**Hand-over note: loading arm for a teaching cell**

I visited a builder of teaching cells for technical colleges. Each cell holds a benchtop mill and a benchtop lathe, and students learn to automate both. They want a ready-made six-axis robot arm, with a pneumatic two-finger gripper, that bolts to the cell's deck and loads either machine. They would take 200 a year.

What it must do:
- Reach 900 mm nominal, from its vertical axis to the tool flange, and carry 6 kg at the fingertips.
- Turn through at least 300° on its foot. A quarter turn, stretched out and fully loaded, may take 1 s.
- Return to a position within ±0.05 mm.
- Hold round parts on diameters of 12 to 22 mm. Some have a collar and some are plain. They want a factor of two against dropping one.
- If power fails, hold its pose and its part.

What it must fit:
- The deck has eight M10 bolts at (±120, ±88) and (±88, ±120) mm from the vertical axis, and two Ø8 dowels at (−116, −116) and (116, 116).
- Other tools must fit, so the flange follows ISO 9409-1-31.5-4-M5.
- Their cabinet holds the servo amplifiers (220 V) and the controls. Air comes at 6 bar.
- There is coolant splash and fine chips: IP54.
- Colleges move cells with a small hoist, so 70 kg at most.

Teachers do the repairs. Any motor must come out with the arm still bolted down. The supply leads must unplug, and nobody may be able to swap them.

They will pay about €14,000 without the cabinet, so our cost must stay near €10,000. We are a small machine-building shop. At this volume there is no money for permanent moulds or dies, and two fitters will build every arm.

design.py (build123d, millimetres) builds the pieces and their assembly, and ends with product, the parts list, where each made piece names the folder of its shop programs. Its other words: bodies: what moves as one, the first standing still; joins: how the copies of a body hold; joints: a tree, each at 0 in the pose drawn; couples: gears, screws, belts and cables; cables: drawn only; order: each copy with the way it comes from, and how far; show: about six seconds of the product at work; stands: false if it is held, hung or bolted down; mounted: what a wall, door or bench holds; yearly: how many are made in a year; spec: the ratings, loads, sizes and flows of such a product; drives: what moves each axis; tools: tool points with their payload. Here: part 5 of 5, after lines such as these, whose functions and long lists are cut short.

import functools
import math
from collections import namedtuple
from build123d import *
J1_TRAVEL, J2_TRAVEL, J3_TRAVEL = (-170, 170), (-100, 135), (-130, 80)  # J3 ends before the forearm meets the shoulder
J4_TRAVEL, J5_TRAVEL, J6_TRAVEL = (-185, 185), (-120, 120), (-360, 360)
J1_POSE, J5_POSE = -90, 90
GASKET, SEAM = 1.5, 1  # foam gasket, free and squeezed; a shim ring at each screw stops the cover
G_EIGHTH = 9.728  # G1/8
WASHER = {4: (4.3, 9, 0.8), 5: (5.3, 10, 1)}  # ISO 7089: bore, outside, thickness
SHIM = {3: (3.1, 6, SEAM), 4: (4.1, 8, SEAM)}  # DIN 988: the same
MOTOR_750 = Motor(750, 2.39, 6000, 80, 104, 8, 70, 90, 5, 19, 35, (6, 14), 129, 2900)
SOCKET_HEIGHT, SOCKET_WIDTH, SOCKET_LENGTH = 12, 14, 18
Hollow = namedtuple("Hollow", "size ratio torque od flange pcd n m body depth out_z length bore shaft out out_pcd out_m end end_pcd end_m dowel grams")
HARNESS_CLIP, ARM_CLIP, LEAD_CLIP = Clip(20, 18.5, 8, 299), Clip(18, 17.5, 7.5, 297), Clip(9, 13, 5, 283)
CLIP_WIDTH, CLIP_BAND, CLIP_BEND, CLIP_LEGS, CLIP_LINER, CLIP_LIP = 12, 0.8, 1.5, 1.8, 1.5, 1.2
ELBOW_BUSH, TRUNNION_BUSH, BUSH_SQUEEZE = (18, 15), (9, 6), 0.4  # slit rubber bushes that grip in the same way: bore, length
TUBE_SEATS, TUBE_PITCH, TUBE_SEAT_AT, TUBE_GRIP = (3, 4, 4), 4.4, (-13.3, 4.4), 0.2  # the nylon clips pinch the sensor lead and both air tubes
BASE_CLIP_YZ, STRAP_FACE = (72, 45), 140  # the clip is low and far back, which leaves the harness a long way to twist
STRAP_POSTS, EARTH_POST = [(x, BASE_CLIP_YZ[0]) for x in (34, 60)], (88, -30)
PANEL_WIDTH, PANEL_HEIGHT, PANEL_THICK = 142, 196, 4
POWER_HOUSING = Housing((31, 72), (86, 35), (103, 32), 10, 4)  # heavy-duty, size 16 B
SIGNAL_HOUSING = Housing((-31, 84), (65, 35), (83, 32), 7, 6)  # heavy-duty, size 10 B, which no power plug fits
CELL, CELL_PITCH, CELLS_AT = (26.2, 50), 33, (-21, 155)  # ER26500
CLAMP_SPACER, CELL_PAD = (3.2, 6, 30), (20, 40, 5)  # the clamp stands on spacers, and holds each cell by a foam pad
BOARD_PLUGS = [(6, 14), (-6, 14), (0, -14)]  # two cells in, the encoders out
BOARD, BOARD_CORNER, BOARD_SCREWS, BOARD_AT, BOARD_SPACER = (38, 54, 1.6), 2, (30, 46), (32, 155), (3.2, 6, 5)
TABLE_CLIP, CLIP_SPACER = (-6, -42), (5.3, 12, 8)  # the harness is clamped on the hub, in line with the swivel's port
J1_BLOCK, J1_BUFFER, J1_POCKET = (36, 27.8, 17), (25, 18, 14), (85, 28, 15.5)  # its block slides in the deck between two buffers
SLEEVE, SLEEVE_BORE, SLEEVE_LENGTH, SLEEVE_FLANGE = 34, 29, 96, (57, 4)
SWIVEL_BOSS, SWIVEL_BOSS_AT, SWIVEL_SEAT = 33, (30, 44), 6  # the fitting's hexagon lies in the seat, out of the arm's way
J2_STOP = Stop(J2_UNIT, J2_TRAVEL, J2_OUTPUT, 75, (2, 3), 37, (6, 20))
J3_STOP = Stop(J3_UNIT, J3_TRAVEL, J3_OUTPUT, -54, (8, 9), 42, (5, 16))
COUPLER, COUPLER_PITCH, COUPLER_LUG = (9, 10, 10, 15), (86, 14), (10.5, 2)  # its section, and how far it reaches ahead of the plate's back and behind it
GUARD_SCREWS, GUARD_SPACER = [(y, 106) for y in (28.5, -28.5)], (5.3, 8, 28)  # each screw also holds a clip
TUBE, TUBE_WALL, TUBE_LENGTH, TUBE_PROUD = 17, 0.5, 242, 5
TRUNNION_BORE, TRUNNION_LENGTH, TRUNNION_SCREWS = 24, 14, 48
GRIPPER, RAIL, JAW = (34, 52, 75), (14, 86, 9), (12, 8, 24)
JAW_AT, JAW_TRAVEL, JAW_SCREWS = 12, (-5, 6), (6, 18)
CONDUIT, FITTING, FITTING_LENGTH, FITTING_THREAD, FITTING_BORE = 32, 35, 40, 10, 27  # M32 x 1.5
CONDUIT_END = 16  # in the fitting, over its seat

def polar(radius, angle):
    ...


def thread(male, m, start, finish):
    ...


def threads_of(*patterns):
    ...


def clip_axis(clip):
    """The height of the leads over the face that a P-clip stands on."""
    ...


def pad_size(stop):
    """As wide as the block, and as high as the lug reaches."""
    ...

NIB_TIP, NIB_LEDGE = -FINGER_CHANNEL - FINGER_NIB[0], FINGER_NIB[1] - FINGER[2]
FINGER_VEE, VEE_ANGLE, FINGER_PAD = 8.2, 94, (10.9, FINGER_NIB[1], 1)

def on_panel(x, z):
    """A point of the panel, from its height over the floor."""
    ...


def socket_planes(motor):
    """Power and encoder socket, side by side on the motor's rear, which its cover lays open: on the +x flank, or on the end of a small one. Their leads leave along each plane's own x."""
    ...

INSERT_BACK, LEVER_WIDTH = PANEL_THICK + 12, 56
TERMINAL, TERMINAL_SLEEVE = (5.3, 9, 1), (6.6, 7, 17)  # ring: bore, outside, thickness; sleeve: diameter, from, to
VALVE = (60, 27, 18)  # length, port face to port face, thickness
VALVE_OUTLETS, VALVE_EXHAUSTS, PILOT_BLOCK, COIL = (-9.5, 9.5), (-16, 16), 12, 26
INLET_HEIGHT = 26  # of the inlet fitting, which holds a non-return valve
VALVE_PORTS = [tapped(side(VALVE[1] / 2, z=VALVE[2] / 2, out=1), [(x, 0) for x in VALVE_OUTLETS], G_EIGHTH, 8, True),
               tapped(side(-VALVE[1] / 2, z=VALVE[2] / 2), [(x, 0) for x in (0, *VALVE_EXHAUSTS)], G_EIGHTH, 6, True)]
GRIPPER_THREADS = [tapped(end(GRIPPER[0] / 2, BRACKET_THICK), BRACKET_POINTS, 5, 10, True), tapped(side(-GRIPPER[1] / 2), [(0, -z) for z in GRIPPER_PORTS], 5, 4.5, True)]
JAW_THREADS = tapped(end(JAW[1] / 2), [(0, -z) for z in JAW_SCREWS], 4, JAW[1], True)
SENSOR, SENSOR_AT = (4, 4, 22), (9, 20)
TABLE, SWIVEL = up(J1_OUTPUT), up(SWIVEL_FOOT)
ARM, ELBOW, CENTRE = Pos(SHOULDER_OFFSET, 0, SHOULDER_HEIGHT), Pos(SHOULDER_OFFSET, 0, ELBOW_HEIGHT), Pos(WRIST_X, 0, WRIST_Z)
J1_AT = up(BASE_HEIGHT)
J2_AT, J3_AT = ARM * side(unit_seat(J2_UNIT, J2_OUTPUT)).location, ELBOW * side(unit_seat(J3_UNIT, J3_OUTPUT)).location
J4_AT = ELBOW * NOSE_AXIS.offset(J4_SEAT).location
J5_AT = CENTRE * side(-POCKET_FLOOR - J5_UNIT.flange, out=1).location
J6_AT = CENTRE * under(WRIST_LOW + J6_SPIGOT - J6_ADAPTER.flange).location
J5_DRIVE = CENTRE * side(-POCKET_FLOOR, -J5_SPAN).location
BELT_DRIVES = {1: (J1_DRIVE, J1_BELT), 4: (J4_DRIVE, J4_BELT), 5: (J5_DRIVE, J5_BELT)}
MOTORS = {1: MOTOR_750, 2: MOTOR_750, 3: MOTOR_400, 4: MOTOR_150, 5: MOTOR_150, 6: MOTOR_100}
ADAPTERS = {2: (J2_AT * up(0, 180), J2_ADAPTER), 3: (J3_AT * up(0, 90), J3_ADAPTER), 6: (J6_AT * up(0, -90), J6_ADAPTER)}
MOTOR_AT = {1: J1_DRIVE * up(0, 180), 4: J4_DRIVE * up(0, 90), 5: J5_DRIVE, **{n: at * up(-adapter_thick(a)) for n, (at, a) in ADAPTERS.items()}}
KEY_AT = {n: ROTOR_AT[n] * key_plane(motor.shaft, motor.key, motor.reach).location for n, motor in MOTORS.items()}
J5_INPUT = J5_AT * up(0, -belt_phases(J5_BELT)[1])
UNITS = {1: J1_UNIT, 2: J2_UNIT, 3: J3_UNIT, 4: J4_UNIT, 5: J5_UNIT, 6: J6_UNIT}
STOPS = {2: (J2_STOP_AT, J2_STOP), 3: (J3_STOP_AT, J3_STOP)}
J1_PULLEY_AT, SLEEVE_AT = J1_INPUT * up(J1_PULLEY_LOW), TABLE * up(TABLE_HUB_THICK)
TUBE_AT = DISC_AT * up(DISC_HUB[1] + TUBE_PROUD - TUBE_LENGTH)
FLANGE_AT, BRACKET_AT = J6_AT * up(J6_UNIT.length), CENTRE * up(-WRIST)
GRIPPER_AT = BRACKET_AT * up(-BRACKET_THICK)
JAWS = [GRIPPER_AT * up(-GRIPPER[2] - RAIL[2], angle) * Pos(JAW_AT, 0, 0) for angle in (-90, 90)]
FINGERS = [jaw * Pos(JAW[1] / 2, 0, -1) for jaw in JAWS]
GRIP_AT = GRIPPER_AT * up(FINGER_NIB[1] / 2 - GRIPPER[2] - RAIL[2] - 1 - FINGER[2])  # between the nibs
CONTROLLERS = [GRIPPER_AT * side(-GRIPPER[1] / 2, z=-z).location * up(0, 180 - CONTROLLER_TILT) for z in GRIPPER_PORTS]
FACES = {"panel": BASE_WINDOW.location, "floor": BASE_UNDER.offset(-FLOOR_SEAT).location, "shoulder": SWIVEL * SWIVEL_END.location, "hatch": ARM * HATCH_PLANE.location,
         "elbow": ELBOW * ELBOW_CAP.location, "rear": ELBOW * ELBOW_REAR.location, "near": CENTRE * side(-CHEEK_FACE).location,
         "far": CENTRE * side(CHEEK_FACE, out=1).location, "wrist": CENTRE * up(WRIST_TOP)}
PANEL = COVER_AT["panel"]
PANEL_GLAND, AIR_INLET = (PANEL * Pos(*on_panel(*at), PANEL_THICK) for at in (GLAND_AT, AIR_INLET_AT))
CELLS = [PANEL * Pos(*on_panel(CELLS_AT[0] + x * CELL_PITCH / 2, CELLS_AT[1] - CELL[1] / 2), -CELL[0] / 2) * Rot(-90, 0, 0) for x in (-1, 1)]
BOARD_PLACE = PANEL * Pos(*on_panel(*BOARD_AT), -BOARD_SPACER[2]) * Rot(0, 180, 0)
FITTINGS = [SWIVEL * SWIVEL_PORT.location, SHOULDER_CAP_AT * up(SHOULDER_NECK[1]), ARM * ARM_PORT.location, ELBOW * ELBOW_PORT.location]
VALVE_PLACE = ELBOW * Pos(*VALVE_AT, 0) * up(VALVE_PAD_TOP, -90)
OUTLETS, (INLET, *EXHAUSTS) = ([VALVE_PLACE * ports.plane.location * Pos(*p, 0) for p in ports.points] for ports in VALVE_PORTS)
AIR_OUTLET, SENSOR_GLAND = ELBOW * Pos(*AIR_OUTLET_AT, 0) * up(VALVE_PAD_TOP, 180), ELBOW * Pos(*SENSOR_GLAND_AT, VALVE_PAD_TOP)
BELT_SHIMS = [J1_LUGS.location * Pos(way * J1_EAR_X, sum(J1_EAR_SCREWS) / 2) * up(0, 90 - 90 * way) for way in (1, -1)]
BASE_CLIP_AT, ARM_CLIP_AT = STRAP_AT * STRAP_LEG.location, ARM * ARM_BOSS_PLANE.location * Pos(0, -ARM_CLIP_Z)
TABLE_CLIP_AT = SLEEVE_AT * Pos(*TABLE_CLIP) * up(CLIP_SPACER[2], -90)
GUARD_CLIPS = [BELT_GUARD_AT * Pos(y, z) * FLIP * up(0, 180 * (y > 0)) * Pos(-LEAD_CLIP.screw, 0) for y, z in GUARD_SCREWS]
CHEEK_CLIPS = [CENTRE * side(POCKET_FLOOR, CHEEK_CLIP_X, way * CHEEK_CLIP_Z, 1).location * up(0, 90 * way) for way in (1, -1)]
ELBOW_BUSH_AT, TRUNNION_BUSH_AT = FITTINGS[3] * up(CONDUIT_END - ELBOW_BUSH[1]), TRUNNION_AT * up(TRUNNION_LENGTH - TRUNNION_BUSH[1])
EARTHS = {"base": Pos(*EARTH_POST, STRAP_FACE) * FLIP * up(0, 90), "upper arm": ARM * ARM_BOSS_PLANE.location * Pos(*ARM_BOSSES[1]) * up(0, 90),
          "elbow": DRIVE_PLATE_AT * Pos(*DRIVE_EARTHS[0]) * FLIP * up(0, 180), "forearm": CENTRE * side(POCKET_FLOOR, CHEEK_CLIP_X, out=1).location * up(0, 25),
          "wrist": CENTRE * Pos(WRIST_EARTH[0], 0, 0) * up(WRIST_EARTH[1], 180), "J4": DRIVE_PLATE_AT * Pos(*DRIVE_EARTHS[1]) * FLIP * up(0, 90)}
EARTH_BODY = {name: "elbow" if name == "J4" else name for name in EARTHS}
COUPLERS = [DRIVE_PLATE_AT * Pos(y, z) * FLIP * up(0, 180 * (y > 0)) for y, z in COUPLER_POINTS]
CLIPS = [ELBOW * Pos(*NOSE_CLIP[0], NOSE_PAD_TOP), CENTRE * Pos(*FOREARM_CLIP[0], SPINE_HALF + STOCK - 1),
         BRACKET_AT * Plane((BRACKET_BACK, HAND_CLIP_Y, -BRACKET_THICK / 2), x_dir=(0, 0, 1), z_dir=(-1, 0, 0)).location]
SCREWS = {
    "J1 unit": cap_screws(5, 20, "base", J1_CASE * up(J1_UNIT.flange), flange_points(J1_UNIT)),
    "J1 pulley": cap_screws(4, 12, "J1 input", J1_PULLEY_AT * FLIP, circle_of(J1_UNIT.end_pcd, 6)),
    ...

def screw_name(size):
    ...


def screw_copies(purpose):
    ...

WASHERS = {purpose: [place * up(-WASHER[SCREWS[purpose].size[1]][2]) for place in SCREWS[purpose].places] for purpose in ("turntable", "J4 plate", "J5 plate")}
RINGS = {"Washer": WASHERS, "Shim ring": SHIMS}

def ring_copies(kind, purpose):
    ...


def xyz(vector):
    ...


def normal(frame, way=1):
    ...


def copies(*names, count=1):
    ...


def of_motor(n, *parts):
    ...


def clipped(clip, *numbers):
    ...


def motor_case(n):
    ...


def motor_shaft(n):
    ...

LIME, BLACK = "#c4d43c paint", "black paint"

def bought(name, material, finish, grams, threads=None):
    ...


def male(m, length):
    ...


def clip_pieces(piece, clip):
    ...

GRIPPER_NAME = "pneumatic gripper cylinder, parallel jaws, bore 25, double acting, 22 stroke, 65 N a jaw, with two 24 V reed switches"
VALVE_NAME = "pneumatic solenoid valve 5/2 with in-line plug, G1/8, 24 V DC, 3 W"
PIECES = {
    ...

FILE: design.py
    **{name: bought("polyurethane bumper block {:g} x {:g} x {:g}, 95 Shore A".format(*size), "TPU", "#d9822b plastic", math.prod(size) * 0.0012)
       for name, size in (("Stop buffer", J1_BUFFER), ("Stop pad", pad_size(J2_STOP)), ("Small stop pad", pad_size(J3_STOP)))},
    "Gripper body": bought(GRIPPER_NAME, "aluminium", "aluminium", 380, threads_of(*GRIPPER_THREADS)),

    "Gripper jaw": bought(GRIPPER_NAME, "stainless steel", "bright steel", 30, threads_of(JAW_THREADS)), "Jaw sensor": bought(GRIPPER_NAME, "PA6", "black plastic", 2),
    "Speed controller": bought("push-in speed controller elbow M5, 4 mm tube, 10 bar", "brass", "nickel", 8, male(5, 3.5)),
    "Valve body": bought(VALVE_NAME, "aluminium", "aluminium", 58, threads_of(*VALVE_PORTS)), "Valve coil": bought(VALVE_NAME, "pa6 over copper", "black plastic", 63),
    "Outlet fitting": bought("push-in pneumatic fitting G1/8, 4 mm tube, straight, 10 bar", "brass", "nickel", 8, male(G_EIGHTH, 5)),
    "Inlet fitting": bought("push-in pneumatic fitting G1/8 with non-return valve, free flow toward the thread, 6 mm tube, straight, 10 bar", "brass", "nickel", 17, male(G_EIGHTH, 5)),
    "Silencer": bought("sintered bronze exhaust silencer G1/8", "bronze", "brass", 7, male(G_EIGHTH, 5)),
    "Bulkhead elbow": bought("push-in bulkhead elbow M12 x 1.5, 6 mm tube, 10 bar", "brass", "nickel", 18, male(12, 10)),
    "Air inlet": bought("push-in bulkhead union M12 x 1.5, 6 mm tube, with face seal, 10 bar", "brass", "nickel", 16, male(12, 10)),
    "Cable gland": bought("cable gland M12 x 1.5, 3 to 6.5 mm, with face seal, IP68", "PA6", "black plastic", 4, male(12, 10)),
    "Lock nut": bought("gland lock nut M12 x 1.5", "brass", "nickel", 2, [thread(False, 12, (0, 0, 0), (0, 0, 2.8))]),
    "Tube bush": bought(f"nylon push-on end bush for {TUBE} mm tube", "PA6", "white plastic", 0.6),
    "Tube clip": bought("screw-down nylon clip with three gripping seats for 3 and 4 mm tubes", "PA6", "white plastic", 1.5),
    "Conduit fitting": bought("swivelling conduit fitting M32 x 1.5 for 32 mm corrugated conduit, 36 across flats, IP66", "PA6", "black plastic", 28, male(32, FITTING_THREAD)),
    "Connector": bought("heavy-duty bulkhead connector size 16 B, 40 crimp contacts, 16 A 500 V, with earth and flange gasket, keyed, two latches, IP65", "aluminium", "#2b2d2f paint", 220),
    "Signal connector": bought("heavy-duty bulkhead connector size 10 B, 42 crimp contacts, 10 A 250 V, with earth and flange gasket, keyed, two latches, IP65", "aluminium", "#2b2d2f paint", 180),
    "Cell": bought("lithium thionyl chloride primary cell ER26500, 3.6 V, with lead and keyed plug", "steel", "#6a3d9a plastic", 55),
    "Cell pad": bought("self-adhesive foam rubber pad 40 x 20 x 5", "foam", "black rubber", 0.7),
    **{name: bought(f"aluminium round spacer M{int(size[0])} x {size[2]}, plain, outside {size[1]}", "aluminium", "aluminium", (size[1] ** 2 - size[0] ** 2) * size[2] / 470)
       for name, size in (("Clamp spacer", CLAMP_SPACER), ("Board spacer", BOARD_SPACER), ("Clip spacer", CLIP_SPACER), ("Guard spacer", GUARD_SPACER))},
    **clip_pieces("Harness clip", HARNESS_CLIP), **clip_pieces("Arm clip", ARM_CLIP), **clip_pieces("Lead clip", LEAD_CLIP),
    **{name: bought(f"slit rubber cable bush {seat} x {size[0]} x {size[1]}, NBR", "rubber", "black rubber", (seat ** 2 - size[0] ** 2) * size[1] / 1000)
       for name, size, seat in (("Elbow bush", ELBOW_BUSH, FITTING_BORE), ("Trunnion bush", TRUNNION_BUSH, TRUNNION_BORE))},
    "Earth terminal": bought("insulated crimp lug for an M5 earth screw, one or two wires of 1.5 mm2", "copper, tinned", "tin", 1.5),
    "Power coupler": bought("latching crimp plug and socket with screw lug, 3 mm pitch, keyed, 6 contacts, 600 V, 5 A", "PA6", "black plastic", 4),
    "Signal coupler": bought("latching crimp plug and socket with screw lug, 2 mm pitch, keyed, 8 contacts, 100 V, 2 A", "PA6", "white plastic", 4),
    **{f"Washer M{m}": {"bought": f"ISO7089 M{m}"} for m in WASHER},
    **{f"Shim ring M{m}": bought(f"shim ring {m} x {2 * m} x {SEAM}, steel, DIN 988", "steel", "bright steel", m ** 2 / 55) for m in SHIM},
    **{screw_name(size): {"bought": "{} M{}x{}".format("ISO7380" if size[0] == "Button screw" else "ISO4762", *size[1:]), "finish": LIME if size[0] == "Painted screw" else "black steel"}
       for size, _, _ in SCREWS.values()},
}

# ---------------------------------------------------------------- Bodies and joints
BODIES = {
    "base": ["Base-1"],
    "J1 rotor": motor_shaft(1) + copies("J1 motor pulley", "J1 set screws"),
    "J1 input": copies("J1 reducer input", "J1 pulley"),
    "swivel": copies("Swivel", "Turntable", "J1 reducer output", "Cable sleeve", "Swivel dowel", "Arm dowel", "J2 adapter", "J2 shaft seal", "J2 reducer housing", "J2 stop block",
                     "Shoulder cover", "Shoulder gasket", "Conduit fitting", "Clip spacer") + copies("J2 O-ring", "J2 stop dowel", "Stop pad", count=2) + clipped("Harness clip", 2) + motor_case(2),
    "J2 rotor": motor_shaft(2) + copies("J2 wave generator"),
    "upper arm": copies("Upper arm", "J2 reducer output", "J3 reducer output", "Shoulder cap", "Hatch cover", "Hatch gasket")
    + ["Arm dowel-2", "Arm dowel-3", "Conduit fitting-2", "Conduit fitting-3", "Earth terminal-2"] + clipped("Arm clip", 1),
    "elbow": copies("Elbow housing", "J3 adapter", "J3 shaft seal", "J3 reducer housing", "J3 stop block", "Elbow cover", "Elbow gasket", "Rear cover", "Rear gasket",
                    "J4 reducer housing", "J4 drive plate", "Shaft guard", "J4 bearing outer ring", "Small motor plate", "J4 belt", "Valve body", "Valve coil", "Inlet fitting", "Bulkhead elbow", "Tube clip",
                    "Belt guard", "Eye plug", "Elbow bush")
    + copies("J3 O-ring", "J3 stop dowel", "Small stop pad", "Outlet fitting", "Silencer", "Power coupler", "Signal coupler", "Guard spacer", count=2) + clipped("Lead clip", 1, 2)
    + ["Conduit fitting-4", "Cable gland-2", "Earth terminal-3", "Earth terminal-6"] + motor_case(3) + motor_case(4),
    "J3 rotor": motor_shaft(3) + copies("J3 wave generator"),
    "J4 rotor": motor_shaft(4) + copies("J4 motor pulley", "J4 set screws"),
    "J4 input": copies("J4 reducer input", "J4 drive shaft", "J4 bearing inner ring"),
    "forearm": copies("Forearm", "Forearm flange", "J4 reducer output", "Cable tube", "Small dowel", "J5 reducer housing", "J5 input cap", "J5 O-ring", "J5 belt", "J5 bearing outer ring") + clipped("Lead clip", 3, 4)
    + copies("Forearm cover", "Forearm gasket", "Tube bush", "Input bearing outer ring", count=2) + ["Wrist dowel-1", "Small motor plate-2", "Tube clip-2", "Earth terminal-4"] + motor_case(5),
    "J5 rotor": motor_shaft(5) + copies("J5 motor pulley", "J5 set screws"),
    "J5 input": copies("J5 wave generator", "J5 input shaft", "J5 key", "J5 pulley", "Input spacer") + copies("Input bearing inner ring", count=2),
    "wrist": copies("Wrist housing", "J5 reducer output", "Trunnion", "J5 bearing inner ring", "Wrist cap", "Wrist gasket", "J6 adapter", "J6 shaft seal", "J6 O-ring", "J6 reducer housing", "Trunnion bush")
    + ["Wrist dowel-2", "Earth terminal-5"] + motor_case(6),
    "J6 rotor": motor_shaft(6) + copies("J6 wave generator"),
    "hand": copies("Tool flange", "J6 reducer output", "Gripper bracket", "Gripper body") + copies("Jaw sensor", "Speed controller", count=2) + ["Small dowel-2", "Wrist dowel-3", "Tube clip-3"],
    "near jaw": ["Gripper jaw-1", "Finger-1", "Finger pad-1", "Finger pad-2"],
    "far jaw": ["Gripper jaw-2", "Finger-2", "Finger pad-3", "Finger pad-4"],
}
for purpose, group in SCREWS.items():
    BODIES[group.body] += screw_copies(purpose) + [name for kind in RINGS if purpose in RINGS[kind] for name in ring_copies(kind, purpose)]

X, Y, Z = [1, 0, 0], [0, 1, 0], [0, 0, 1]
AXES = {1: ("base", "swivel", J1_AT, Z), 2: ("swivel", "upper arm", J2_AT, Y), 3: ("upper arm", "elbow", J3_AT, Y),
        4: ("elbow", "forearm", J4_AT, X), 5: ("forearm", "wrist", J5_AT, Y), 6: ("wrist", "hand", J6_AT, [0, 0, -1])}
RANGES = {1: [a - J1_POSE for a in J1_TRAVEL], 2: J2_TRAVEL, 3: J3_TRAVEL, 4: J4_TRAVEL, 5: [a - J5_POSE for a in J5_TRAVEL], 6: J6_TRAVEL}
CARRIER = {1: "base", 2: "swivel", 3: "elbow", 4: "elbow", 5: "forearm", 6: "wrist"}  # the link that holds each motor
DRIVEN = {1: "J1 pulley-1", 4: "J4 drive shaft-1", 5: "J5 pulley-1"}
RATINGS = {1: (118, 304, 337.5), 2: (165, 330, 270), 3: (76, 130, 375), 4: (22, 43, 360), 5: (24, 51, 450), 6: (4, 9, 900)}  # N m rated and peak, degrees a second
# At full speed the motors of J4, J5 and J6 make 5930, 6000 and 4500 rpm. With 0.25 N m lost in its sealed unit, the rated torque of J4 takes 0.43 N m of its motor's 0.48;
#   that of J5, whose unit has no input seals and loses 0.1 N m, takes 0.40.


def hinge(name, on, moves, frame, axis, **more):
    return {"name": name, "type": "hinge", "on": on, "moves": moves, "at": xyz(frame.position), "axis": axis, **more}


JOINTS = [hinge(f"J{n}", *AXES[n], range=list(RANGES[n])) for n in AXES]
JOINTS += [hinge(f"J{n} rotor", CARRIER[n], f"J{n} rotor", MOTOR_AT[n], AXES[n][3]) for n in AXES]
JOINTS += [hinge(f"J{n} input", CARRIER[n], f"J{n} input", *AXES[n][2:]) for n in BELT_DRIVES]
JOINTS += [{"name": name, "type": "slide", "on": "hand", "moves": name, "at": xyz(jaw.position), "axis": xyz(Plane(jaw).x_dir), "range": list(JAW_TRAVEL)}
           for name, jaw in zip(("near jaw", "far jaw"), JAWS)]

COUPLES = [{"follows": f"J{n} {'input' if n in BELT_DRIVES else 'rotor'}", "drive": f"J{n}", "ratio": unit.ratio if n == 3 else -unit.ratio, "unit": True,
            "between": copies(f"J{n} {'reducer input' if isinstance(unit, Hollow) else 'wave generator'}", f"J{n} reducer output")} for n, unit in UNITS.items()]
COUPLES += [{"follows": f"J{n} rotor", "drive": f"J{n} input", "between": [f"J{n} motor pulley-1", DRIVEN[n]], "belt": f"J{n} belt-1"} for n in BELT_DRIVES]

DRIVES = [{"joint": f"J{n}", "by": of_motor(n, "motor stator", "motor rotor"), "rated": rated, "peak": peak, "speed": speed, "brake": True} for n, (rated, peak, speed) in RATINGS.items()]
# One piston moves both jaws together, and the valve closes them when it has no current; each stands here with a slide and a drive of its own
DRIVES += [{"joint": name, "by": ["Gripper body-1", f"Gripper jaw-{k + 1}"], "rated": 65, "peak": 65, "speed": 60} for k, name in enumerate(("near jaw", "far jaw"))]

JOINS = [
    ["Swivel dowel-1", "Turntable-1", "press"], ["Small dowel-1", "Forearm flange-1", "press"], ["Small dowel-2", "Gripper bracket-1", "press"],
    ["Cable tube-1", "Forearm flange-1", "glue"], ["Shaft guard-1", "J4 drive plate-1", "glue"], ["J5 pulley-1", "J5 input shaft-1", "press"],
    ["J4 bearing inner ring-1", "J4 drive shaft-1", "press"], ["J5 bearing outer ring-1", "Forearm-1", "press"],  # their other rings float: the reducers take the thrust
    *[[ring, "J5 input shaft-1", "press"] for ring in copies("Input bearing inner ring", count=2)],  # the outer rings slide in the cap
    ["Elbow bush-1", "Conduit fitting-4", "press"], ["Trunnion bush-1", "Trunnion-1", "press"],
    *[[name, f"Finger-{k // 2 + 1}", "glue"] for k, name in enumerate(copies("Finger pad", count=4))],
    *[[f"J{n} shaft seal-1", f"J{n} adapter-1", "press"] for n in ADAPTERS],
    *[[name, f"J{n} stop block-1", "glue"] for n, buffer in enumerate(("Stop buffer", "Stop pad", "Small stop pad"), 1) for name in copies(buffer, count=2)],
    *[[name, f"J{n} stop block-1", "press"] for n in STOPS for name in copies(f"J{n} stop dowel", count=2)],
    *[[name, link, "press"] for name, link in zip(copies("Arm dowel", "Wrist dowel", count=3), copies("Turntable", "Upper arm", "Upper arm", "Forearm flange", "Wrist housing", "Tool flange"))],
    *[[name, "Cable tube-1", "glue"] for name in copies("Tube bush", count=2)],
    *[[name, "Cell clamp-1", "glue"] for name in copies("Cell pad", count=2)],
]


# ---------------------------------------------------------------- Order of assembly
def put(names, frame=None, travel=40, way=1):
    """Copies that come in along a frame's z, or against it."""
    names = [names] if isinstance(names, str) else names
    names = [name if name[0] == "@" or name.rsplit("-", 1)[-1].isdigit() else name + "-1" for name in names]
    return {"put": names, **({"from": normal(frame, way), "travel": travel} if frame else {})}


def fasten(purpose):
    group = SCREWS[purpose]
    return put(screw_copies(purpose), group.places[0], group.size[2] + 5)


def aside(name, *steps):
    return {"group": name, "steps": list(steps)}


def whole_motor(n):
    return put(motor_case(n) + of_motor(n, "motor rotor"))


def direct_module(n, *more):
    """Motor, adapter and wave generator, joined on the bench."""
    at = MOTOR_AT[n]
    return [aside(f"J{n} sealed adapter", put(f"J{n} adapter"), put(f"J{n} shaft seal", at, 20)),
            aside(f"J{n} module", whole_motor(n), put(f"@J{n} sealed adapter", at), fasten(f"J{n} motor"), put(of_motor(n, "key"), KEY_AT[n], 10), put(f"J{n} wave generator", at),
                  fasten(f"J{n} generator"), *more)]


def cup_unit(n):
    return put([f"J{n} reducer housing", f"J{n} reducer output"], MOTOR_AT[n], 70)


def barrel_drive(n, pads):
    """The unit and its stop go in from the joint's side; the motor follows through the cover's opening."""
    at = MOTOR_AT[n]
    return [put(f"J{n} O-ring-1", at, 60), cup_unit(n), fasten(f"J{n} unit"),
            aside(f"J{n} stop", put(f"J{n} stop block"), put(copies(f"J{n} stop dowel", count=2), at, 20, -1), put(copies(pads, count=2), at)), put(f"@J{n} stop", at, 50), fasten(f"J{n} stop"),
            put(f"J{n} O-ring-2", at, 150, -1), put(f"@J{n} module", at, 170, -1), {**fasten(f"J{n} adapter"), "travel": 150}]


def dowelled(link, *dowels):
    """A link with the dowels for its reducers, each pressed in along a frame's z or against it."""
    return aside(f"{link.lower()} and dowel", put(link), *[put(name, frame, 20, way) for name, frame, way in dowels])


def earthed(name, travel=40):
    return [put(f"Earth terminal-{list(EARTHS).index(name) + 1}", EARTHS[name], travel), fasten(f"{name} earth")]


def belt_motor(n, plate):
    at = MOTOR_AT[n]
    return aside(f"J{n} motor", whole_motor(n), put(plate, at), fasten(f"J{n} motor"), put(of_motor(n, "key"), KEY_AT[n], 10), put([f"J{n} motor pulley", f"J{n} set screws"], at))


def close_up(face, gasket, cover, purpose):
    return [aside(f"{face} seal", put(gasket), put(ring_copies("Shim ring", purpose), FACES[face], 10)), put(f"@{face} seal", FACES[face]), put(cover, FACES[face]), fasten(purpose)]


def hollow_unit(n):
    return put([f"J{n} reducer {part}" for part in ("housing", "output", "input")])


def plate_screws(n):
    """Set loosely in their slots; the motor is drawn back until the belt is taut, and they are tightened."""
    purpose = f"J{n} plate"
    return [put(ring_copies("Washer", purpose), WASHERS[purpose][0], 10), fasten(purpose)]


def belt_on(n):
    return {"put": [f"J{n} belt-1"], "in_place": "threaded"}  # with the motor slid inward, it is laid between its pulley's flanges and slipped onto the other pulley


ORDER = [
    put("Base"),
    aside("J1 unit", hollow_unit(1), put("J1 pulley", J1_AT, way=-1), fasten("J1 pulley")), put("@J1 unit", J1_AT, 80), fasten("J1 unit"),
    belt_motor(1, "Large motor plate"), put("@J1 motor", PANEL, 150), belt_on(1), *[put(f"Belt shim-{k + 1}", at * Rot(0, -90, 0), 15) for k, at in enumerate(BELT_SHIMS)], fasten("J1 plate"),
    aside("strap", put("Harness strap"), put(clipped("Harness clip", 1), BASE_CLIP_AT), fasten("base clip")), put("@strap", J1_AT, 150, -1), fasten("strap"), *earthed("base"),
    aside("J1 stop", put("J1 stop block"), put(copies("Stop buffer", count=2), J1_AT)), put("@J1 stop", J1_AT),
    dowelled("Turntable", ("Arm dowel-1", J1_AT, -1)), put("@turntable and dowel", J1_AT), put(ring_copies("Washer", "turntable"), J1_AT, 10), fasten("turntable"),
    put("Cable sleeve", J1_AT, 120), fasten("sleeve"), put("Clip spacer", J1_AT), put(clipped("Harness clip", 2), J1_AT), fasten("swivel clip"),
    # The harness is laid through the sleeve and clamped on the turntable before the swivel closes over its clip
    put("Swivel dowel", J1_AT), put("Swivel", J1_AT), fasten("swivel"), put("Conduit fitting-1", FITTINGS[0], 50),
    *direct_module(2), *barrel_drive(2, "Stop pad"),
    dowelled("Upper arm", ("Arm dowel-2", J2_AT, -1), ("Arm dowel-3", J3_AT, -1)), put("@upper arm and dowel", J2_AT), fasten("J2 output"),
    put(clipped("Arm clip", 1), ARM_CLIP_AT, 70), fasten("arm clip"), *earthed("upper arm", 70),
    *direct_module(3),
    aside("J4 shaft", put("J4 drive shaft"), put(["J4 bearing outer ring", "J4 bearing inner ring"], J4_AT, way=-1)),
    aside("J4 unit", hollow_unit(4), put("@J4 shaft", J4_AT, way=-1), {**fasten("drive shaft"), "travel": 180}),
    aside("bearing plate", put("J4 drive plate"), put("Shaft guard", J4_AT)),
    belt_motor(4, "Small motor plate"),
    aside("elbow", put("Elbow housing"), *barrel_drive(3, "Small stop pad"), put("@J4 unit", J4_AT, 230), fasten("J4 unit"), put("@bearing plate", J4_AT, 180, -1), fasten("drive plate"),
          put("@J4 motor", J4_AT, 160, -1), *plate_screws(4), belt_on(4), put(copies("Power coupler", "Signal coupler", count=2), COUPLERS[0], 50), fasten("couplers"), *earthed("elbow"), *earthed("J4")),
    put("@elbow", J3_AT, way=-1), fasten("J3 output"),
    aside("flange and tube", put("Forearm flange"), put(["Cable tube", "Wrist dowel-1"], J4_AT, way=-1), put(["Small dowel-1", "Tube bush-1"], J4_AT)),
    put("@flange and tube", J4_AT, 260), fasten("J4 output"), put("Tube bush-2", J4_AT, way=-1),
    put(copies("Guard spacer", count=2), J4_AT, 60, -1), put("Belt guard", J4_AT, way=-1), put(clipped("Lead clip", 1, 2), J4_AT, way=-1), fasten("belt guard"),
    aside("fork", put("Forearm"), put(["J5 bearing outer ring", "J5 bearing inner ring"], J5_AT)), put("@fork", J4_AT), fasten("forearm"),
    dowelled("Wrist housing", ("Wrist dowel-2", J5_AT, -1)), put("@wrist housing and dowel", J4_AT, 120),
    put(["J5 reducer housing", "J5 reducer output"], J5_AT, 50, -1), {**fasten("J5 output"), "travel": 90}, put("Trunnion", J5_AT), fasten("trunnion"), put("Trunnion bush", J5_AT),
    # Each bearing is pressed onto the shaft by its inner ring, while its outer ring is free or slides into the cap
    aside("J5 shaft", put("J5 input shaft"), put("J5 pulley", J5_AT), put(["Input bearing outer ring-2", "Input bearing inner ring-2"], J5_AT), put("Input spacer", J5_AT)),
    aside("J5 input", put("@J5 shaft"), put("J5 input cap", J5_AT), put(["Input bearing outer ring-1", "Input bearing inner ring-1"], J5_AT),
          put("J5 key", J5_INPUT * Rot(0, 90, 0), 10), put("J5 wave generator", J5_AT), fasten("J5 generator"), put("J5 O-ring", J5_AT)),
    put("@J5 input", J5_AT, way=-1), fasten("J5 unit"),
    belt_motor(5, "Small motor plate-2"), put("@J5 motor", J5_DRIVE, 130), *plate_screws(5), belt_on(5), put(clipped("Lead clip", 3, 4), J5_AT), fasten("cheek clips"), *earthed("forearm"),
    *direct_module(6, put("J6 O-ring", J6_AT), cup_unit(6), fasten("J6 holders")), put("@J6 module", J6_AT, 130), fasten("J6 unit"), *earthed("wrist"),
    dowelled("Tool flange", ("Wrist dowel-3", J6_AT, -1)), put("@tool flange and dowel", J6_AT), fasten("tool flange"),
    put("Shoulder cap", J2_AT), fasten("shoulder cap"), *[put(f"Conduit fitting-{k + 1}", FITTINGS[k], 50) for k in (1, 2, 3)], put("Elbow bush", FITTINGS[3], 50),
    aside("cell clamp", put("Cell clamp"), put(copies("Cell pad", count=2), PANEL)),
    aside("panel", put("Connector panel"), put(["Cable gland-1", "Air inlet"], PANEL), put(copies("Lock nut", count=2), PANEL, way=-1),
          put(["Connector", "Signal connector"], PANEL), fasten("connectors"), put(copies("Board spacer", count=4), PANEL, way=-1), put("Battery board", PANEL, way=-1), fasten("board"),
          put(copies("Cell", "Clamp spacer", count=2), PANEL, way=-1), put("@cell clamp", PANEL, way=-1), fasten("clamp")),
    *close_up("panel", "Panel gasket", "@panel", "panel"), *close_up("floor", "Floor gasket", "Floor cover", "floor"),
    *close_up("shoulder", "Shoulder gasket", "Shoulder cover", "shoulder cover"), *close_up("hatch", "Hatch gasket", "Hatch cover", "hatch"),
    *close_up("elbow", "Elbow gasket", "Elbow cover", "elbow cover"), *close_up("rear", "Rear gasket", "Rear cover", "rear cover"),
    *close_up("near", "Forearm gasket-1", "Forearm cover-1", "near cover"), *close_up("far", "Forearm gasket-2", "Forearm cover-2", "far cover"),
    *close_up("wrist", "Wrist gasket", "Wrist cap", "wrist cap"),
    put("Eye plug", J1_AT),
    aside("valve", put(["Valve body", "Valve coil"]), put(copies("Outlet fitting", count=2), OUTLETS[0]), put(["Inlet fitting"] + copies("Silencer", count=2), INLET)),
    put(["Bulkhead elbow", "Cable gland-2"], J1_AT), put("@valve", J1_AT), fasten("valve"), put(copies("Tube clip", count=2), J1_AT), fasten("nose clip"), fasten("forearm clip"),
    aside("bracket", put("Gripper bracket"), put("Small dowel-2", J1_AT), put("Tube clip-3", CLIPS[2]), fasten("hand clip")), put("@bracket", J6_AT), fasten("bracket"),
    *[aside(f"finger {k + 1}", put(f"Finger-{k + 1}"), *[put(f"Finger pad-{2 * k + j + 1}", J1_AT, 20, -1) for j in (0, 1)]) for k in (0, 1)],
    aside("gripper", put(["Gripper body"] + copies("Gripper jaw", "Jaw sensor", count=2)), put(copies("Speed controller", count=2), CONTROLLERS[0]),
          put("@finger 1", J5_AT, way=-1), fasten("near finger"), put("@finger 2", J5_AT), fasten("far finger")),
    put("@gripper", J4_AT, way=-1), fasten("gripper"),
]

# ---------------------------------------------------------------- Cables
# The cabinet's six servo amplifiers, safety relay and stop buttons are left out; their cables end at the two connectors.
# Motor power: 220 V three-phase from each amplifier, through the larger connector (16 A a contact) and one screened lead a motor.
#   J1 and J2 take 4.2 A (13 A peak) on 0.75 mm2, J3 2.6 A (8 A) on 0.5 mm2, J4 and J5 1.5 A (4.5 A) and J6 1.1 A (3.3 A) on 0.34 mm2.
#   A lead has three phases, earth and two brake cores, in thin-wall ETFE: cores of 1.6, 1.35 and 1.15 give leads of 7, 6 and 5.
# Earth: 1.5 mm2, green-yellow, from the larger connector to the base, and from there to upper arm, elbow, forearm and wrist in turn, each with a screw of its own.
#   That is 0.05 ohm to the wrist. The swivel is earthed by the 0.75 mm2 core of the J2 lead, with 0.02 ohm.
# Brakes: 24 V, 2.2 A in all, from the cabinet's brake relays, through the power leads.
#   A stop button opens the safety relay, which takes power from all amplifiers and brakes, so that the brakes close.
# Encoders: 5 V, 0.1 A each, and RS-485 to each amplifier, through the smaller connector and one screened lead of three pairs, 0.14 mm2, an encoder.
#   Two 3.6 V cells keep the turn counts (0.4 mA), through the diodes and fuse of the battery board and one pair of each encoder lead.
#   If a count is lost, the joint is jogged until the gauge drops into both of its notches.
# Gripper valve: 24 V, 0.13 A, from an output of the cell's PLC, through the smaller connector, the panel's gland and the outside lead.
#   That lead hangs free round the base, long enough for all of J1's travel; from there on it is tied to the conduits, and the ties are left off
# Jaw sensors: 24 V, 20 mA each, to two PLC inputs, through the smaller connector and the sensor lead.
# Air: 6 bar from the panel's inlet to the valve, and from there two tubes to the gripper's speed controllers.
#   Without current the valve joins its inlet to the closing side, where the inlet's non-return valve keeps the air if the supply fails.
# The leads are torsion cable for 360 degrees a metre. They are gripped on both sides of each joint, with the joint in the middle of its travel, so that no twist reaches a plug:
#   J1 between the clips in the base and on the turntable, J2 and J3 in their conduits between that clip, the upper arm's and the elbow's bush,
#   J4 between the clips on the belt guard and in the cheek, and J5 in a spiral between the cheek's clip and the trunnion's bush.
#   Free lengths: 505 or more for J1, 570 for J4 and 350 for J5, or 340, 325 and 340 degrees a metre. The twist of J1 is not drawn
#   A new J4 belt passes the wrist leads where they part at the couplers, and their earth wire at its own lug. A new J1 belt goes in by the window, over the connectors' inserts, which unscrew with their leads.
WORLD = Location()
PLUS_X, PLUS_Y, PLUS_Z, MINUS_X, MINUS_Y, MINUS_Z = (1, 0, 0), (0, 1, 0), (0, 0, 1), (-1, 0, 0), (0, -1, 0), (0, 0, -1)


def way(body, frame, *stations):
    """Points of a cable with their headings, in a frame of that body."""
    plane = Plane(frame)
    return [(body, plane.from_local_coords(p), (plane.from_local_coords(d) - plane.origin).normalized()) for p, d in stations]


def leaving(body, frame, *heights):
    return way(body, frame, *[((0, 0, z), PLUS_Z) for z in heights])


def entering(body, frame, *heights):
    return way(body, frame, *[((0, 0, z), MINUS_Z) for z in heights])


def laid(start, run_out, frame, between, run_in, finish):
    """Joins two stretches of a cable: straight on, round corners in a frame, and straight in, unless it is in line already. Each bend is as wide as its legs allow."""
    (_, first, out), (body, last, into) = start[-1], finish[0]
    points = [first, first + out * run_out, *map(Plane(frame).from_local_coords, between), *([last - into * run_in] if run_in else []), last]
    legs = [b - a for a, b in zip(points, points[1:])]
    tangents = [0] + [math.tan(math.radians(u.get_angle(v)) / 2) for u, v in zip(legs, legs[1:])] + [0]
    room = [(leg.length - 0.5) / (s + t) for leg, s, t in zip(legs, tangents, tangents[1:])]
    bends = []
    for corner, before, after, tangent, radius in zip(points[1:], legs, legs[1:], tangents[1:], map(min, room, room[1:])):
        u, v = before.normalized(), after.normalized()
        middle = corner + (v - u).normalized() * radius * (math.hypot(1, tangent) - 1)
        bends += [(body, corner - u * radius * tangent, u), (body, middle, (u + v).normalized()), (body, corner + v * radius * tangent, v)]
    return start + bends + finish


def strand(stations, slot, across=PLUS_X, twist=0):
    """The way of one lead that keeps its place in a bundle; the bundle may be twisted by so many degrees from end to end."""
    across, (_, here, last), points = Vector(across), stations[0], []
    length = sum((b[1] - a[1]).length for a, b in zip(stations, stations[1:]))
    for body, point, heading in stations:
        if last.cross(heading).length > 1e-6:
            across = across.rotate(Axis((0, 0, 0), last.cross(heading)), last.get_angle(heading))
        across = (across - heading * across.dot(heading)).normalized().rotate(Axis((0, 0, 0), heading), twist * (point - here).length / length)
        points.append((body, point + across * slot[0] + heading.cross(across) * slot[1], heading))
        here, last = point, heading
    return points


def backward(stations):
    return [(body, point, -heading) for body, point, heading in stations[::-1]]


def held(body, frame, clip, along):
    """Through a P-clip, along its y or against it."""
    return way(body, frame, *[((0, along * y * CLIP_WIDTH / 2, clip_axis(clip)), (0, along, 0)) for y in (-1, 1)])


def cable(d, finish, *ways):
    return {"d": d, "finish": finish, "through": [[body, xyz(point), xyz(heading)] for stations in ways for body, point, heading in stations]}


def contacts(housing, z, x=0):
    return way("base", PANEL, ((*on_panel(housing.at[0] + x, z), PANEL_THICK - INSERT_BACK), MINUS_Z))


def plug(n, encoder):
    return way(CARRIER[n], MOTOR_AT[n] * socket_planes(MOTORS[n])[encoder].location, ((SOCKET_LENGTH / 2, 0, SOCKET_HEIGHT / 2), MINUS_X))


def lug(name, heading=MINUS_X):
    return way(EARTH_BODY[name], EARTHS[name], ((TERMINAL_SLEEVE[2], 0, TERMINAL_SLEEVE[0] / 2), heading))


# The harness, from the connectors to the elbow
Lead = namedtuple("Lead", "d finish slot packed")  # its place among the 13 leads that pass J1, and among the 11 that go on
POWER, SIGNAL, EARTH, AIR = "#d9731a plastic", "#2f7d4a plastic", "#a9c41e plastic", "#9aa0a3 plastic"
LEADS = {
    "J2 power": Lead(7, POWER, (4.8, -5), None), "J2 encoder": Lead(5, SIGNAL, (-0.5, -7.9), None),
    "J3 power": Lead(6, POWER, (4.8, 5.7), (3.5, 5.6)), "J3 encoder": Lead(5, SIGNAL, (-0.3, 7.9), (-1.8, 6.9)),
    "J4 power": Lead(5, POWER, (2.7, 0.6), (6.1, -3.6)), "J4 encoder": Lead(5, SIGNAL, (-2.7, 1.7), (-0.7, 2)),
    "J5 power": Lead(5, POWER, (-0.9, -2.9), (2.2, -6.7)), "J5 encoder": Lead(5, SIGNAL, (-7.7, 1.9), (-7, -0.9)),
    "J6 power": Lead(5, POWER, (7.8, 0.6), (7, 1.3)), "J6 encoder": Lead(5, SIGNAL, (-4.9, 6.2), (-5.9, 3.9)),
    "earth": Lead(3, EARTH, (0.6, 4), (2.3, -2.4)), "sensors": Lead(3, "black rubber", (-4.6, -7.6), (-1.6, -7.9)), "air": Lead(6, AIR, (-6.6, -3.4), (-2.1, -3.3)),
}
BESIDE_J1, LOW_RUN = MOTOR_750.frame / 2 + 20, BASE_CLIP_YZ[1]  # power passes the J1 motor on the right, signals on the left
BRAID, J2_BEND = 22, 33.5  # a braided sleeve keeps the leads together where they turn into the upper arm, 5 mm clear of the J2 screws
BASE_HOLD, TABLE_HOLD, ARM_HOLD = held("base", BASE_CLIP_AT, HARNESS_CLIP, -1), held("swivel", TABLE_CLIP_AT, HARNESS_CLIP, 1), held("upper arm", ARM_CLIP_AT, ARM_CLIP, -1)
SLEEVE_RUN = leaving("base", SLEEVE_AT, -SLEEVE_LENGTH) + leaving("swivel", SLEEVE_AT, SLEEVE_FLANGE[1])
J1_RUN = laid(laid(BASE_HOLD, BASE_CLIP_YZ[0] - CLIP_WIDTH / 2, WORLD, [], None, SLEEVE_RUN), 128, SWIVEL, [(TABLE_CLIP[1], TABLE_CLIP[1], 156)], 30, TABLE_HOLD)
TO_PORT = laid(J1_RUN, SWIVEL_BOSS_AT[0], SWIVEL, [], None, leaving("swivel", FITTINGS[0], -FITTING_THREAD))
LOWER_CONDUIT = (leaving("swivel", FITTINGS[0], CONDUIT_END, FITTING_LENGTH) + way("swivel", SWIVEL, ((32, -215, 24), (0.05, -1, -0.25)), ((56, -322, 70), (0.5, -0.1, 0.85)), ((84, -268, 142), (0.05, 1, 0.2)))
                 + entering("upper arm", FITTINGS[1], FITTING_LENGTH, CONDUIT_END))
UPPER_CONDUIT = (leaving("upper arm", FITTINGS[2], CONDUIT_END, FITTING_LENGTH) + way("elbow", ELBOW, ((-12, -272, 42), (-0.05, -0.8, 0.6)), ((-12, -306, 96), (0, 0.15, 1)), ((-9, -245, 135), PLUS_Y))
                 + entering("elbow", FITTINGS[3], FITTING_LENGTH, CONDUIT_END))
INTO_ARM = way("upper arm", FITTINGS[1], *[((0, J2_BEND - r, -FITTING_THREAD - h), (0, h, -r)) for r, h in (polar(J2_BEND, angle) for angle in (0, 30, 60, 90))])
TO_HATCH = LOWER_CONDUIT[2:] + laid(INTO_ARM, 70, ARM, [], 20, ARM_HOLD)
HARNESS = laid(TO_HATCH, 40, ARM, [], 19, leaving("upper arm", FITTINGS[2], -FITTING_THREAD)) + UPPER_CONDUIT + entering("elbow", FITTINGS[3], CONDUIT_END - ELBOW_BUSH[1])
HARNESS_TWIST = 115  # it turns each lead toward its way through the elbow


def round_back(hand, onward):
    """From beside the J1 motor round the back of the base, and through its clip."""
    return laid(way("base", WORLD, ((hand * BESIDE_J1, 20, LOW_RUN), PLUS_Y)), 88.5, WORLD, [], 30.5, onward)


def from_panel(name, onward=TO_PORT):
    _, finish, slot, _ = LEADS[name]
    housing, hand = (POWER_HOUSING, 1) if finish == POWER else (SIGNAL_HOUSING, -1)
    z = housing.at[1] + 8
    return strand(laid(contacts(housing, z, 4 * hand), 14, WORLD, [(hand * BESIDE_J1, -135, z), (hand * BESIDE_J1, -85, z)], 35, round_back(hand, onward)), slot, MINUS_X)


def packed(name):
    return strand(HARNESS, LEADS[name].packed, MINUS_X, HARNESS_TWIST)


def j2_lead(name, *onward):
    return cable(*LEADS[name][:2], laid(from_panel(name, J1_RUN), *onward))


def lead(name, *onward):
    return cable(*LEADS[name][:2], from_panel(name), laid(packed(name), *onward))


def joining(name, hand):
    """For the earth wire and the air tube, which meet the harness beside the J1 motor."""
    return strand(round_back(hand, TO_PORT), LEADS[name].slot, MINUS_X)


# The wrist leads, from the couplers through J4 and J5
def coupler(k, behind=False):
    return leaving("elbow", COUPLERS[k], COUPLER[3] if behind else -COUPLER[2])


PAIR, THIRD = 2.5, 3.3  # from a clip's middle to each of its two leads, and to the earth wire between them
J4_LOOPS = [laid(held("elbow", clip, LEAD_CLIP, -hand), 30, ELBOW, [(-104.8, 36 * hand, 36), (-104.8, 2.7 * hand, 36)], 18.8,
                 way("elbow", TUBE_AT, ((2.7 * hand, 0, -1), PLUS_Z)) + way("forearm", TUBE_AT, ((2.7 * hand, 0, TUBE_LENGTH + 2), PLUS_Z))) for clip, hand in zip(GUARD_CLIPS, (1, -1))]
J5_HOLD, J5_LAY = held("forearm", CHEEK_CLIPS[0], LEAD_CLIP, -1), -210
J5_SPIRAL = laid(held("forearm", CHEEK_CLIPS[1], LEAD_CLIP, 1), 38, CENTRE, [(42, 53, -40), (38, 55, 36), (-55, 52, 28), (-54, 58, -18)], 29,
                 entering("wrist", TRUNNION_BUSH_AT, TRUNNION_BUSH[1], 0))


def through_j4(k, run_out, run_in):
    """The J5 leads leave the upper couplers, and lie over those of J6 in the tube."""
    return laid(coupler(k, True), run_out, ELBOW, [], run_in, strand(J4_LOOPS[k // 2], (-PAIR if k % 2 else PAIR, 0)))


def to_j5(encoder, to_clip, to_plug):
    return laid(laid(through_j4(2 * encoder + 1, 14, 16), *to_clip, strand(J5_HOLD, (PAIR if encoder else -PAIR, 0), PLUS_Y)), *to_plug, plug(5, encoder))


def round_j5(slot):
    """The three leads are laid up round each other, so that they are equally long."""
    return backward(strand(backward(J5_SPIRAL), slot, PLUS_X, J5_LAY))


def to_j6(encoder, to_clip):
    return laid(laid(through_j4(2 * encoder, 10, 7), *to_clip, round_j5((-PAIR if encoder else PAIR, 0))), 23, CENTRE, [], 24, plug(6, encoder))


# The gripper's tubes and sensor lead are clamped on elbow, forearm and hand: J4 takes up the bow between the first two clips, and J5 and J6 the loop beside the forearm
J4_BOW = way("elbow", ELBOW, ((124, -55, 207), (0, -1, -0.15)), ((128, -112, 172), (0.1, -0.5, -1)), ((160, -128, 140), (1, 0, 0))) + way("forearm", CENTRE, ((-166, -108, 36), (0.1, 0.6, 0.8)), ((-157, -45, 54), (0.1, 1, -0.15)))
WRIST_LOOP = (way("forearm", CENTRE, ((-88, -40, 60), (0.2, -1, 0.05)), ((-108, -112, 10), (-0.7, -0.4, -0.9)), ((-222, -122, -88), (-0.3, 0.2, -1)), ((-166, -75, -170), (1, 0.3, 0.1)))
              + way("hand", BRACKET_AT, ((-58, -40, 18), (1, 0.2, 0.2))))


def in_tube_clip(body, clip, k, along=1):
    return way(body, clip, *[((along * x, TUBE_SEAT_AT[0] + (1 - k) * TUBE_PITCH, TUBE_SEAT_AT[1]), (along, 0, 0)) for x in (-5, 5)])

def along_forearm(k):
    slot, nose, forearm, hand = ((1 - k) * TUBE_PITCH, 0), *[[in_tube_clip(body, clip, j, along) for j in (1, k)] for body, clip, along in zip(("elbow", "forearm", "hand"), CLIPS, (1, 1, -1))]
    return nose[1] + strand(nose[0] + J4_BOW, slot, PLUS_Y)[2:] + forearm[1] + strand(forearm[0] + WRIST_LOOP, slot, PLUS_Y, 180)[2:] + hand[1]


SENSOR_SPLICE = way("hand", GRIPPER_AT, ((-21, 8, -14), PLUS_Y))
CABLES = [
    cable(7, POWER, laid(contacts(POWER_HOUSING, 62, -12), 21, WORLD, [], 17, plug(1, False))),
    cable(5, SIGNAL, laid(contacts(SIGNAL_HOUSING, 62, 12), 21, WORLD, [], 11, plug(1, True))),
    j2_lead("J2 power", 20, SWIVEL, [(27, -13, 101)], 25, plug(2, False)),
    j2_lead("J2 encoder", 16, SWIVEL, [(21, 9, 163)], 51, plug(2, True)),
    lead("J3 power", 32, ELBOW, [(-6, -34, 102), (-6, -42, 46)], 52, plug(3, False)),
    lead("J3 encoder", 19, ELBOW, [(2, -36, 99), (16, -35, 36)], 35, plug(3, True)),
    lead("J4 power", 28, ELBOW, [(40, -40, 175), (40, 41, 175)], 35, plug(4, False)),
    lead("J4 encoder", 34, ELBOW, [(10, -40, 175), (10, 41, 175)], 27, plug(4, True)),
    lead("J5 power", 28, ELBOW, [(-10, -40, 175), (-20, 41, 175)], 30, coupler(1)),
    lead("J6 power", 15, ELBOW, [(15, -26, 100), (8, 44, 101)], 10, coupler(0)),
    lead("J5 encoder", 25, ELBOW, [], 15, coupler(3)),
    lead("J6 encoder", 25, ELBOW, [], 15, coupler(2)),
    cable(5, POWER, to_j5(False, (24, CENTRE, [(-167, 57, 21)], 33), (5, CENTRE, [(-53, 51, 25), (-71, 74, -18)], 15))),
    cable(5, SIGNAL, to_j5(True, (32, CENTRE, [(-170, 74, 16)], 39), (29, CENTRE, [(-74, 61, -20)], 7))),
    cable(5, POWER, to_j6(False, (32, CENTRE, [(-172, 57, -20)], 40))),
    cable(5, SIGNAL, to_j6(True, (41, CENTRE, [(-172, 76, -18)], 35))),
    cable(3, EARTH, laid(contacts(POWER_HOUSING, 105), 4, WORLD, [(54, -117, 124), (80, -62, 145)], 7, lug("base"))),
    cable(3, EARTH, laid(lug("base", PLUS_X), 14, WORLD, [(EARTH_POST[0], -60, 92)], 30, joining("earth", 1)), laid(packed("earth")[:len(TO_HATCH)], 6, ARM, [], 13, lug("upper arm"))),
    cable(3, EARTH, laid(laid(lug("upper arm", PLUS_X), 22, ARM, [(-72, -109, 172)], 8, packed("earth")[len(TO_HATCH) + 2:]), 42, ELBOW, [(-31, -39, 168), (-73, -46, 199)], 5, lug("elbow"))),
    cable(3, EARTH, laid(laid(laid(lug("J4", PLUS_X), 8, ELBOW, [], 12, strand(J4_LOOPS[1], (0, -THIRD))), 28, CENTRE, [(-161, 28, 4), (-173, 54, -16), (-148, 66, -23)], 7, round_j5((0, THIRD))[:2]),
                         13, CENTRE, [], 9, lug("forearm"))),
    cable(3, EARTH, laid(laid(lug("forearm", PLUS_X), 10, CENTRE, [], 10, round_j5((0, THIRD))[4:]), 19, CENTRE, [(-1, 25, 50)], 13, lug("wrist"))),
    cable(6, AIR, laid(entering("base", AIR_INLET, -10), 8, WORLD, [(-48, -121, 37), (-48, -33, 44)], 14, joining("air", -1)), laid(packed("air"), 12, ELBOW, [(-32, -29, 161)], 17, leaving("elbow", AIR_OUTLET, -10))),
    cable(3, "black rubber", from_panel("sensors"), laid(packed("sensors"), 22, ELBOW, [(-6, -42, 182)], 17, leaving("elbow", SENSOR_GLAND, -10, 14)),
          way("elbow", ELBOW, ((10, 20, 238), (1, -0.2, -0.1))), laid(along_forearm(0), 14, GRIPPER_AT, [], None, SENSOR_SPLICE)),
    *[cable(2, "black rubber", SENSOR_SPLICE, way("hand", GRIPPER_AT, ((x * SENSOR_AT[0] / 2 - 9, 43, -8 - 3 * x), (1, 0, -0.3)), ((x * SENSOR_AT[0], GRIPPER[1] / 2, -SENSOR_AT[1]), (-0.2 * (x < 0), -0.8, -1)))) for x in (-1, 1)],
    cable(6, AIR, way("elbow", AIR_OUTLET, ((18, 0, 9.5), PLUS_X)), way("elbow", ELBOW, ((-71, 5, 219), MINUS_Y)), entering("elbow", INLET, INLET_HEIGHT)),
    *[cable(4, "#d8dad6 plastic", leaving("elbow", OUTLETS[k], 16), along_forearm(k + 1), way("hand", CONTROLLERS[k], ((17, 0, 7.5), MINUS_X))) for k in (0, 1)],
    cable(CONDUIT, "black plastic", LOWER_CONDUIT),
    cable(CONDUIT, "black plastic", UPPER_CONDUIT),
    cable(BRAID, "black plastic", INTO_ARM, way("upper arm", FITTINGS[1], ((0, 2 * J2_BEND, -FITTING_THREAD - J2_BEND), PLUS_Y))),
    cable(5, "black rubber", laid(contacts(SIGNAL_HOUSING, 60, -9), 17, WORLD, [], 23, leaving("base", PANEL_GLAND, -10, 14)),
          way("base", WORLD, ((0, -228, 10), (1, 0, -0.2)), ((120, -255, 10), (0, -1, 0.2)), ((30, -268, 38), (-1, 0.35, 0.2)), ((-85, -228, 52), (-1, 0.25, 0)),
              ((-200, -210, 64), (-1, 0.15, 0.35)), ((-312, -190, 175), PLUS_Z)),
          way("swivel", SWIVEL, ((-215, -196, 27), PLUS_X), ((-45, -218, 9), (1, -0.25, -0.05)), ((56, -342, 67), (0.5, -0.1, 0.85))),
          way("upper arm", ARM, ((22, -235, 40), (0, 1, 0.6)), ((6, -167, 110), (-0.35, 0.1, 1)), ((-20, -166, 185), (-0.15, 0, 1)), ((-22, -184, 268), (0.05, -0.5, 1))),
          way("elbow", ELBOW, ((-12, -285, 26), (0, -0.8, 0.6)), ((-12, -326, 96), (0, 0.15, 1)), ((-9, -245, 155), PLUS_Y), ((-10, -165, 170), (0, 0.7, 0.7))),
          way("elbow", VALVE_PLACE, ((VALVE[0] / 2 + PILOT_BLOCK + COIL + 20, 0, COIL / 2), MINUS_X))),
    *[cable(2, "red plastic", laid(way("base", cell, ((0, 3 * k, CELL[1] + 1), PLUS_X)), 16 - 3 * k - cell.position.X, WORLD, [(16 - 3 * k, -156, 180)], 17,
                                   entering("base", BOARD_PLACE * Pos(*BOARD_PLUGS[k], 0), BOARD[2] + 7))) for k, cell in enumerate(CELLS)],
    cable(2, "red plastic", laid(leaving("base", BOARD_PLACE * Pos(*BOARD_PLUGS[2], 0), BOARD[2] + 7), 20, WORLD, [], 20, way("base", PANEL, ((*on_panel(SIGNAL_HOUSING.at[0], 108), PANEL_THICK - INSERT_BACK), PLUS_Z)))),
]

product = {
    "name": "Six-axis training cell robot arm",
    "yearly": 200,
    "pieces": PIECES,
    "bodies": BODIES,
    "joins": JOINS,
    "joints": JOINTS,
    "couples": COUPLES,
    "drives": DRIVES,
    "tools": [{"on": "Gripper body-1", "at": xyz(GRIP_AT.position), "payload_kg": 6}],
    "cables": CABLES,
    "order": ORDER,
    "show": [
        {"move": {"J1": -40, "J2": 53, "J3": 5, "J5": -58, "near jaw": 6, "far jaw": 6}, "seconds": 1.2},
        {"move": {"near jaw": -4, "far jaw": -4}, "seconds": 0.4},
        {"move": {"J1": 30, "J2": -20, "J3": -10, "J5": 25, "J6": 90}, "seconds": 1.2},
        {"move": {"J1": 100, "J2": 40, "J3": -45, "J4": 70, "J5": -55, "J6": -60}, "seconds": 1.4},
        {"move": {"near jaw": 6, "far jaw": 6}, "seconds": 0.4},
        {"move": {"J1": 0, "J2": 0, "J3": 0, "J4": 0, "J5": 0, "J6": 0, "near jaw": 0, "far jaw": 0}, "seconds": 1.6},
    ],
    "stands": False,
    "mounted": ["Base-1"],
    "spec": {"grams": 61000,  # 60 kg for the arm, and an estimated kilogram for gripper and valve
             "volts": 220, "ip": 54, "mates": [["Tool flange-1", "PCD 31.5"]],
             "loads": [{"on": name, "newtons": 59, "way": [0, 0, -1], "at": xyz(at.position)}
                       for name, at in (("Tool flange-1", GRIP_AT), *[(f"Finger-{k + 1}", finger * Pos(NIB_TIP + FINGER_VEE + 0.5, 0, NIB_LEDGE)) for k, finger in enumerate(FINGERS)])]},
}
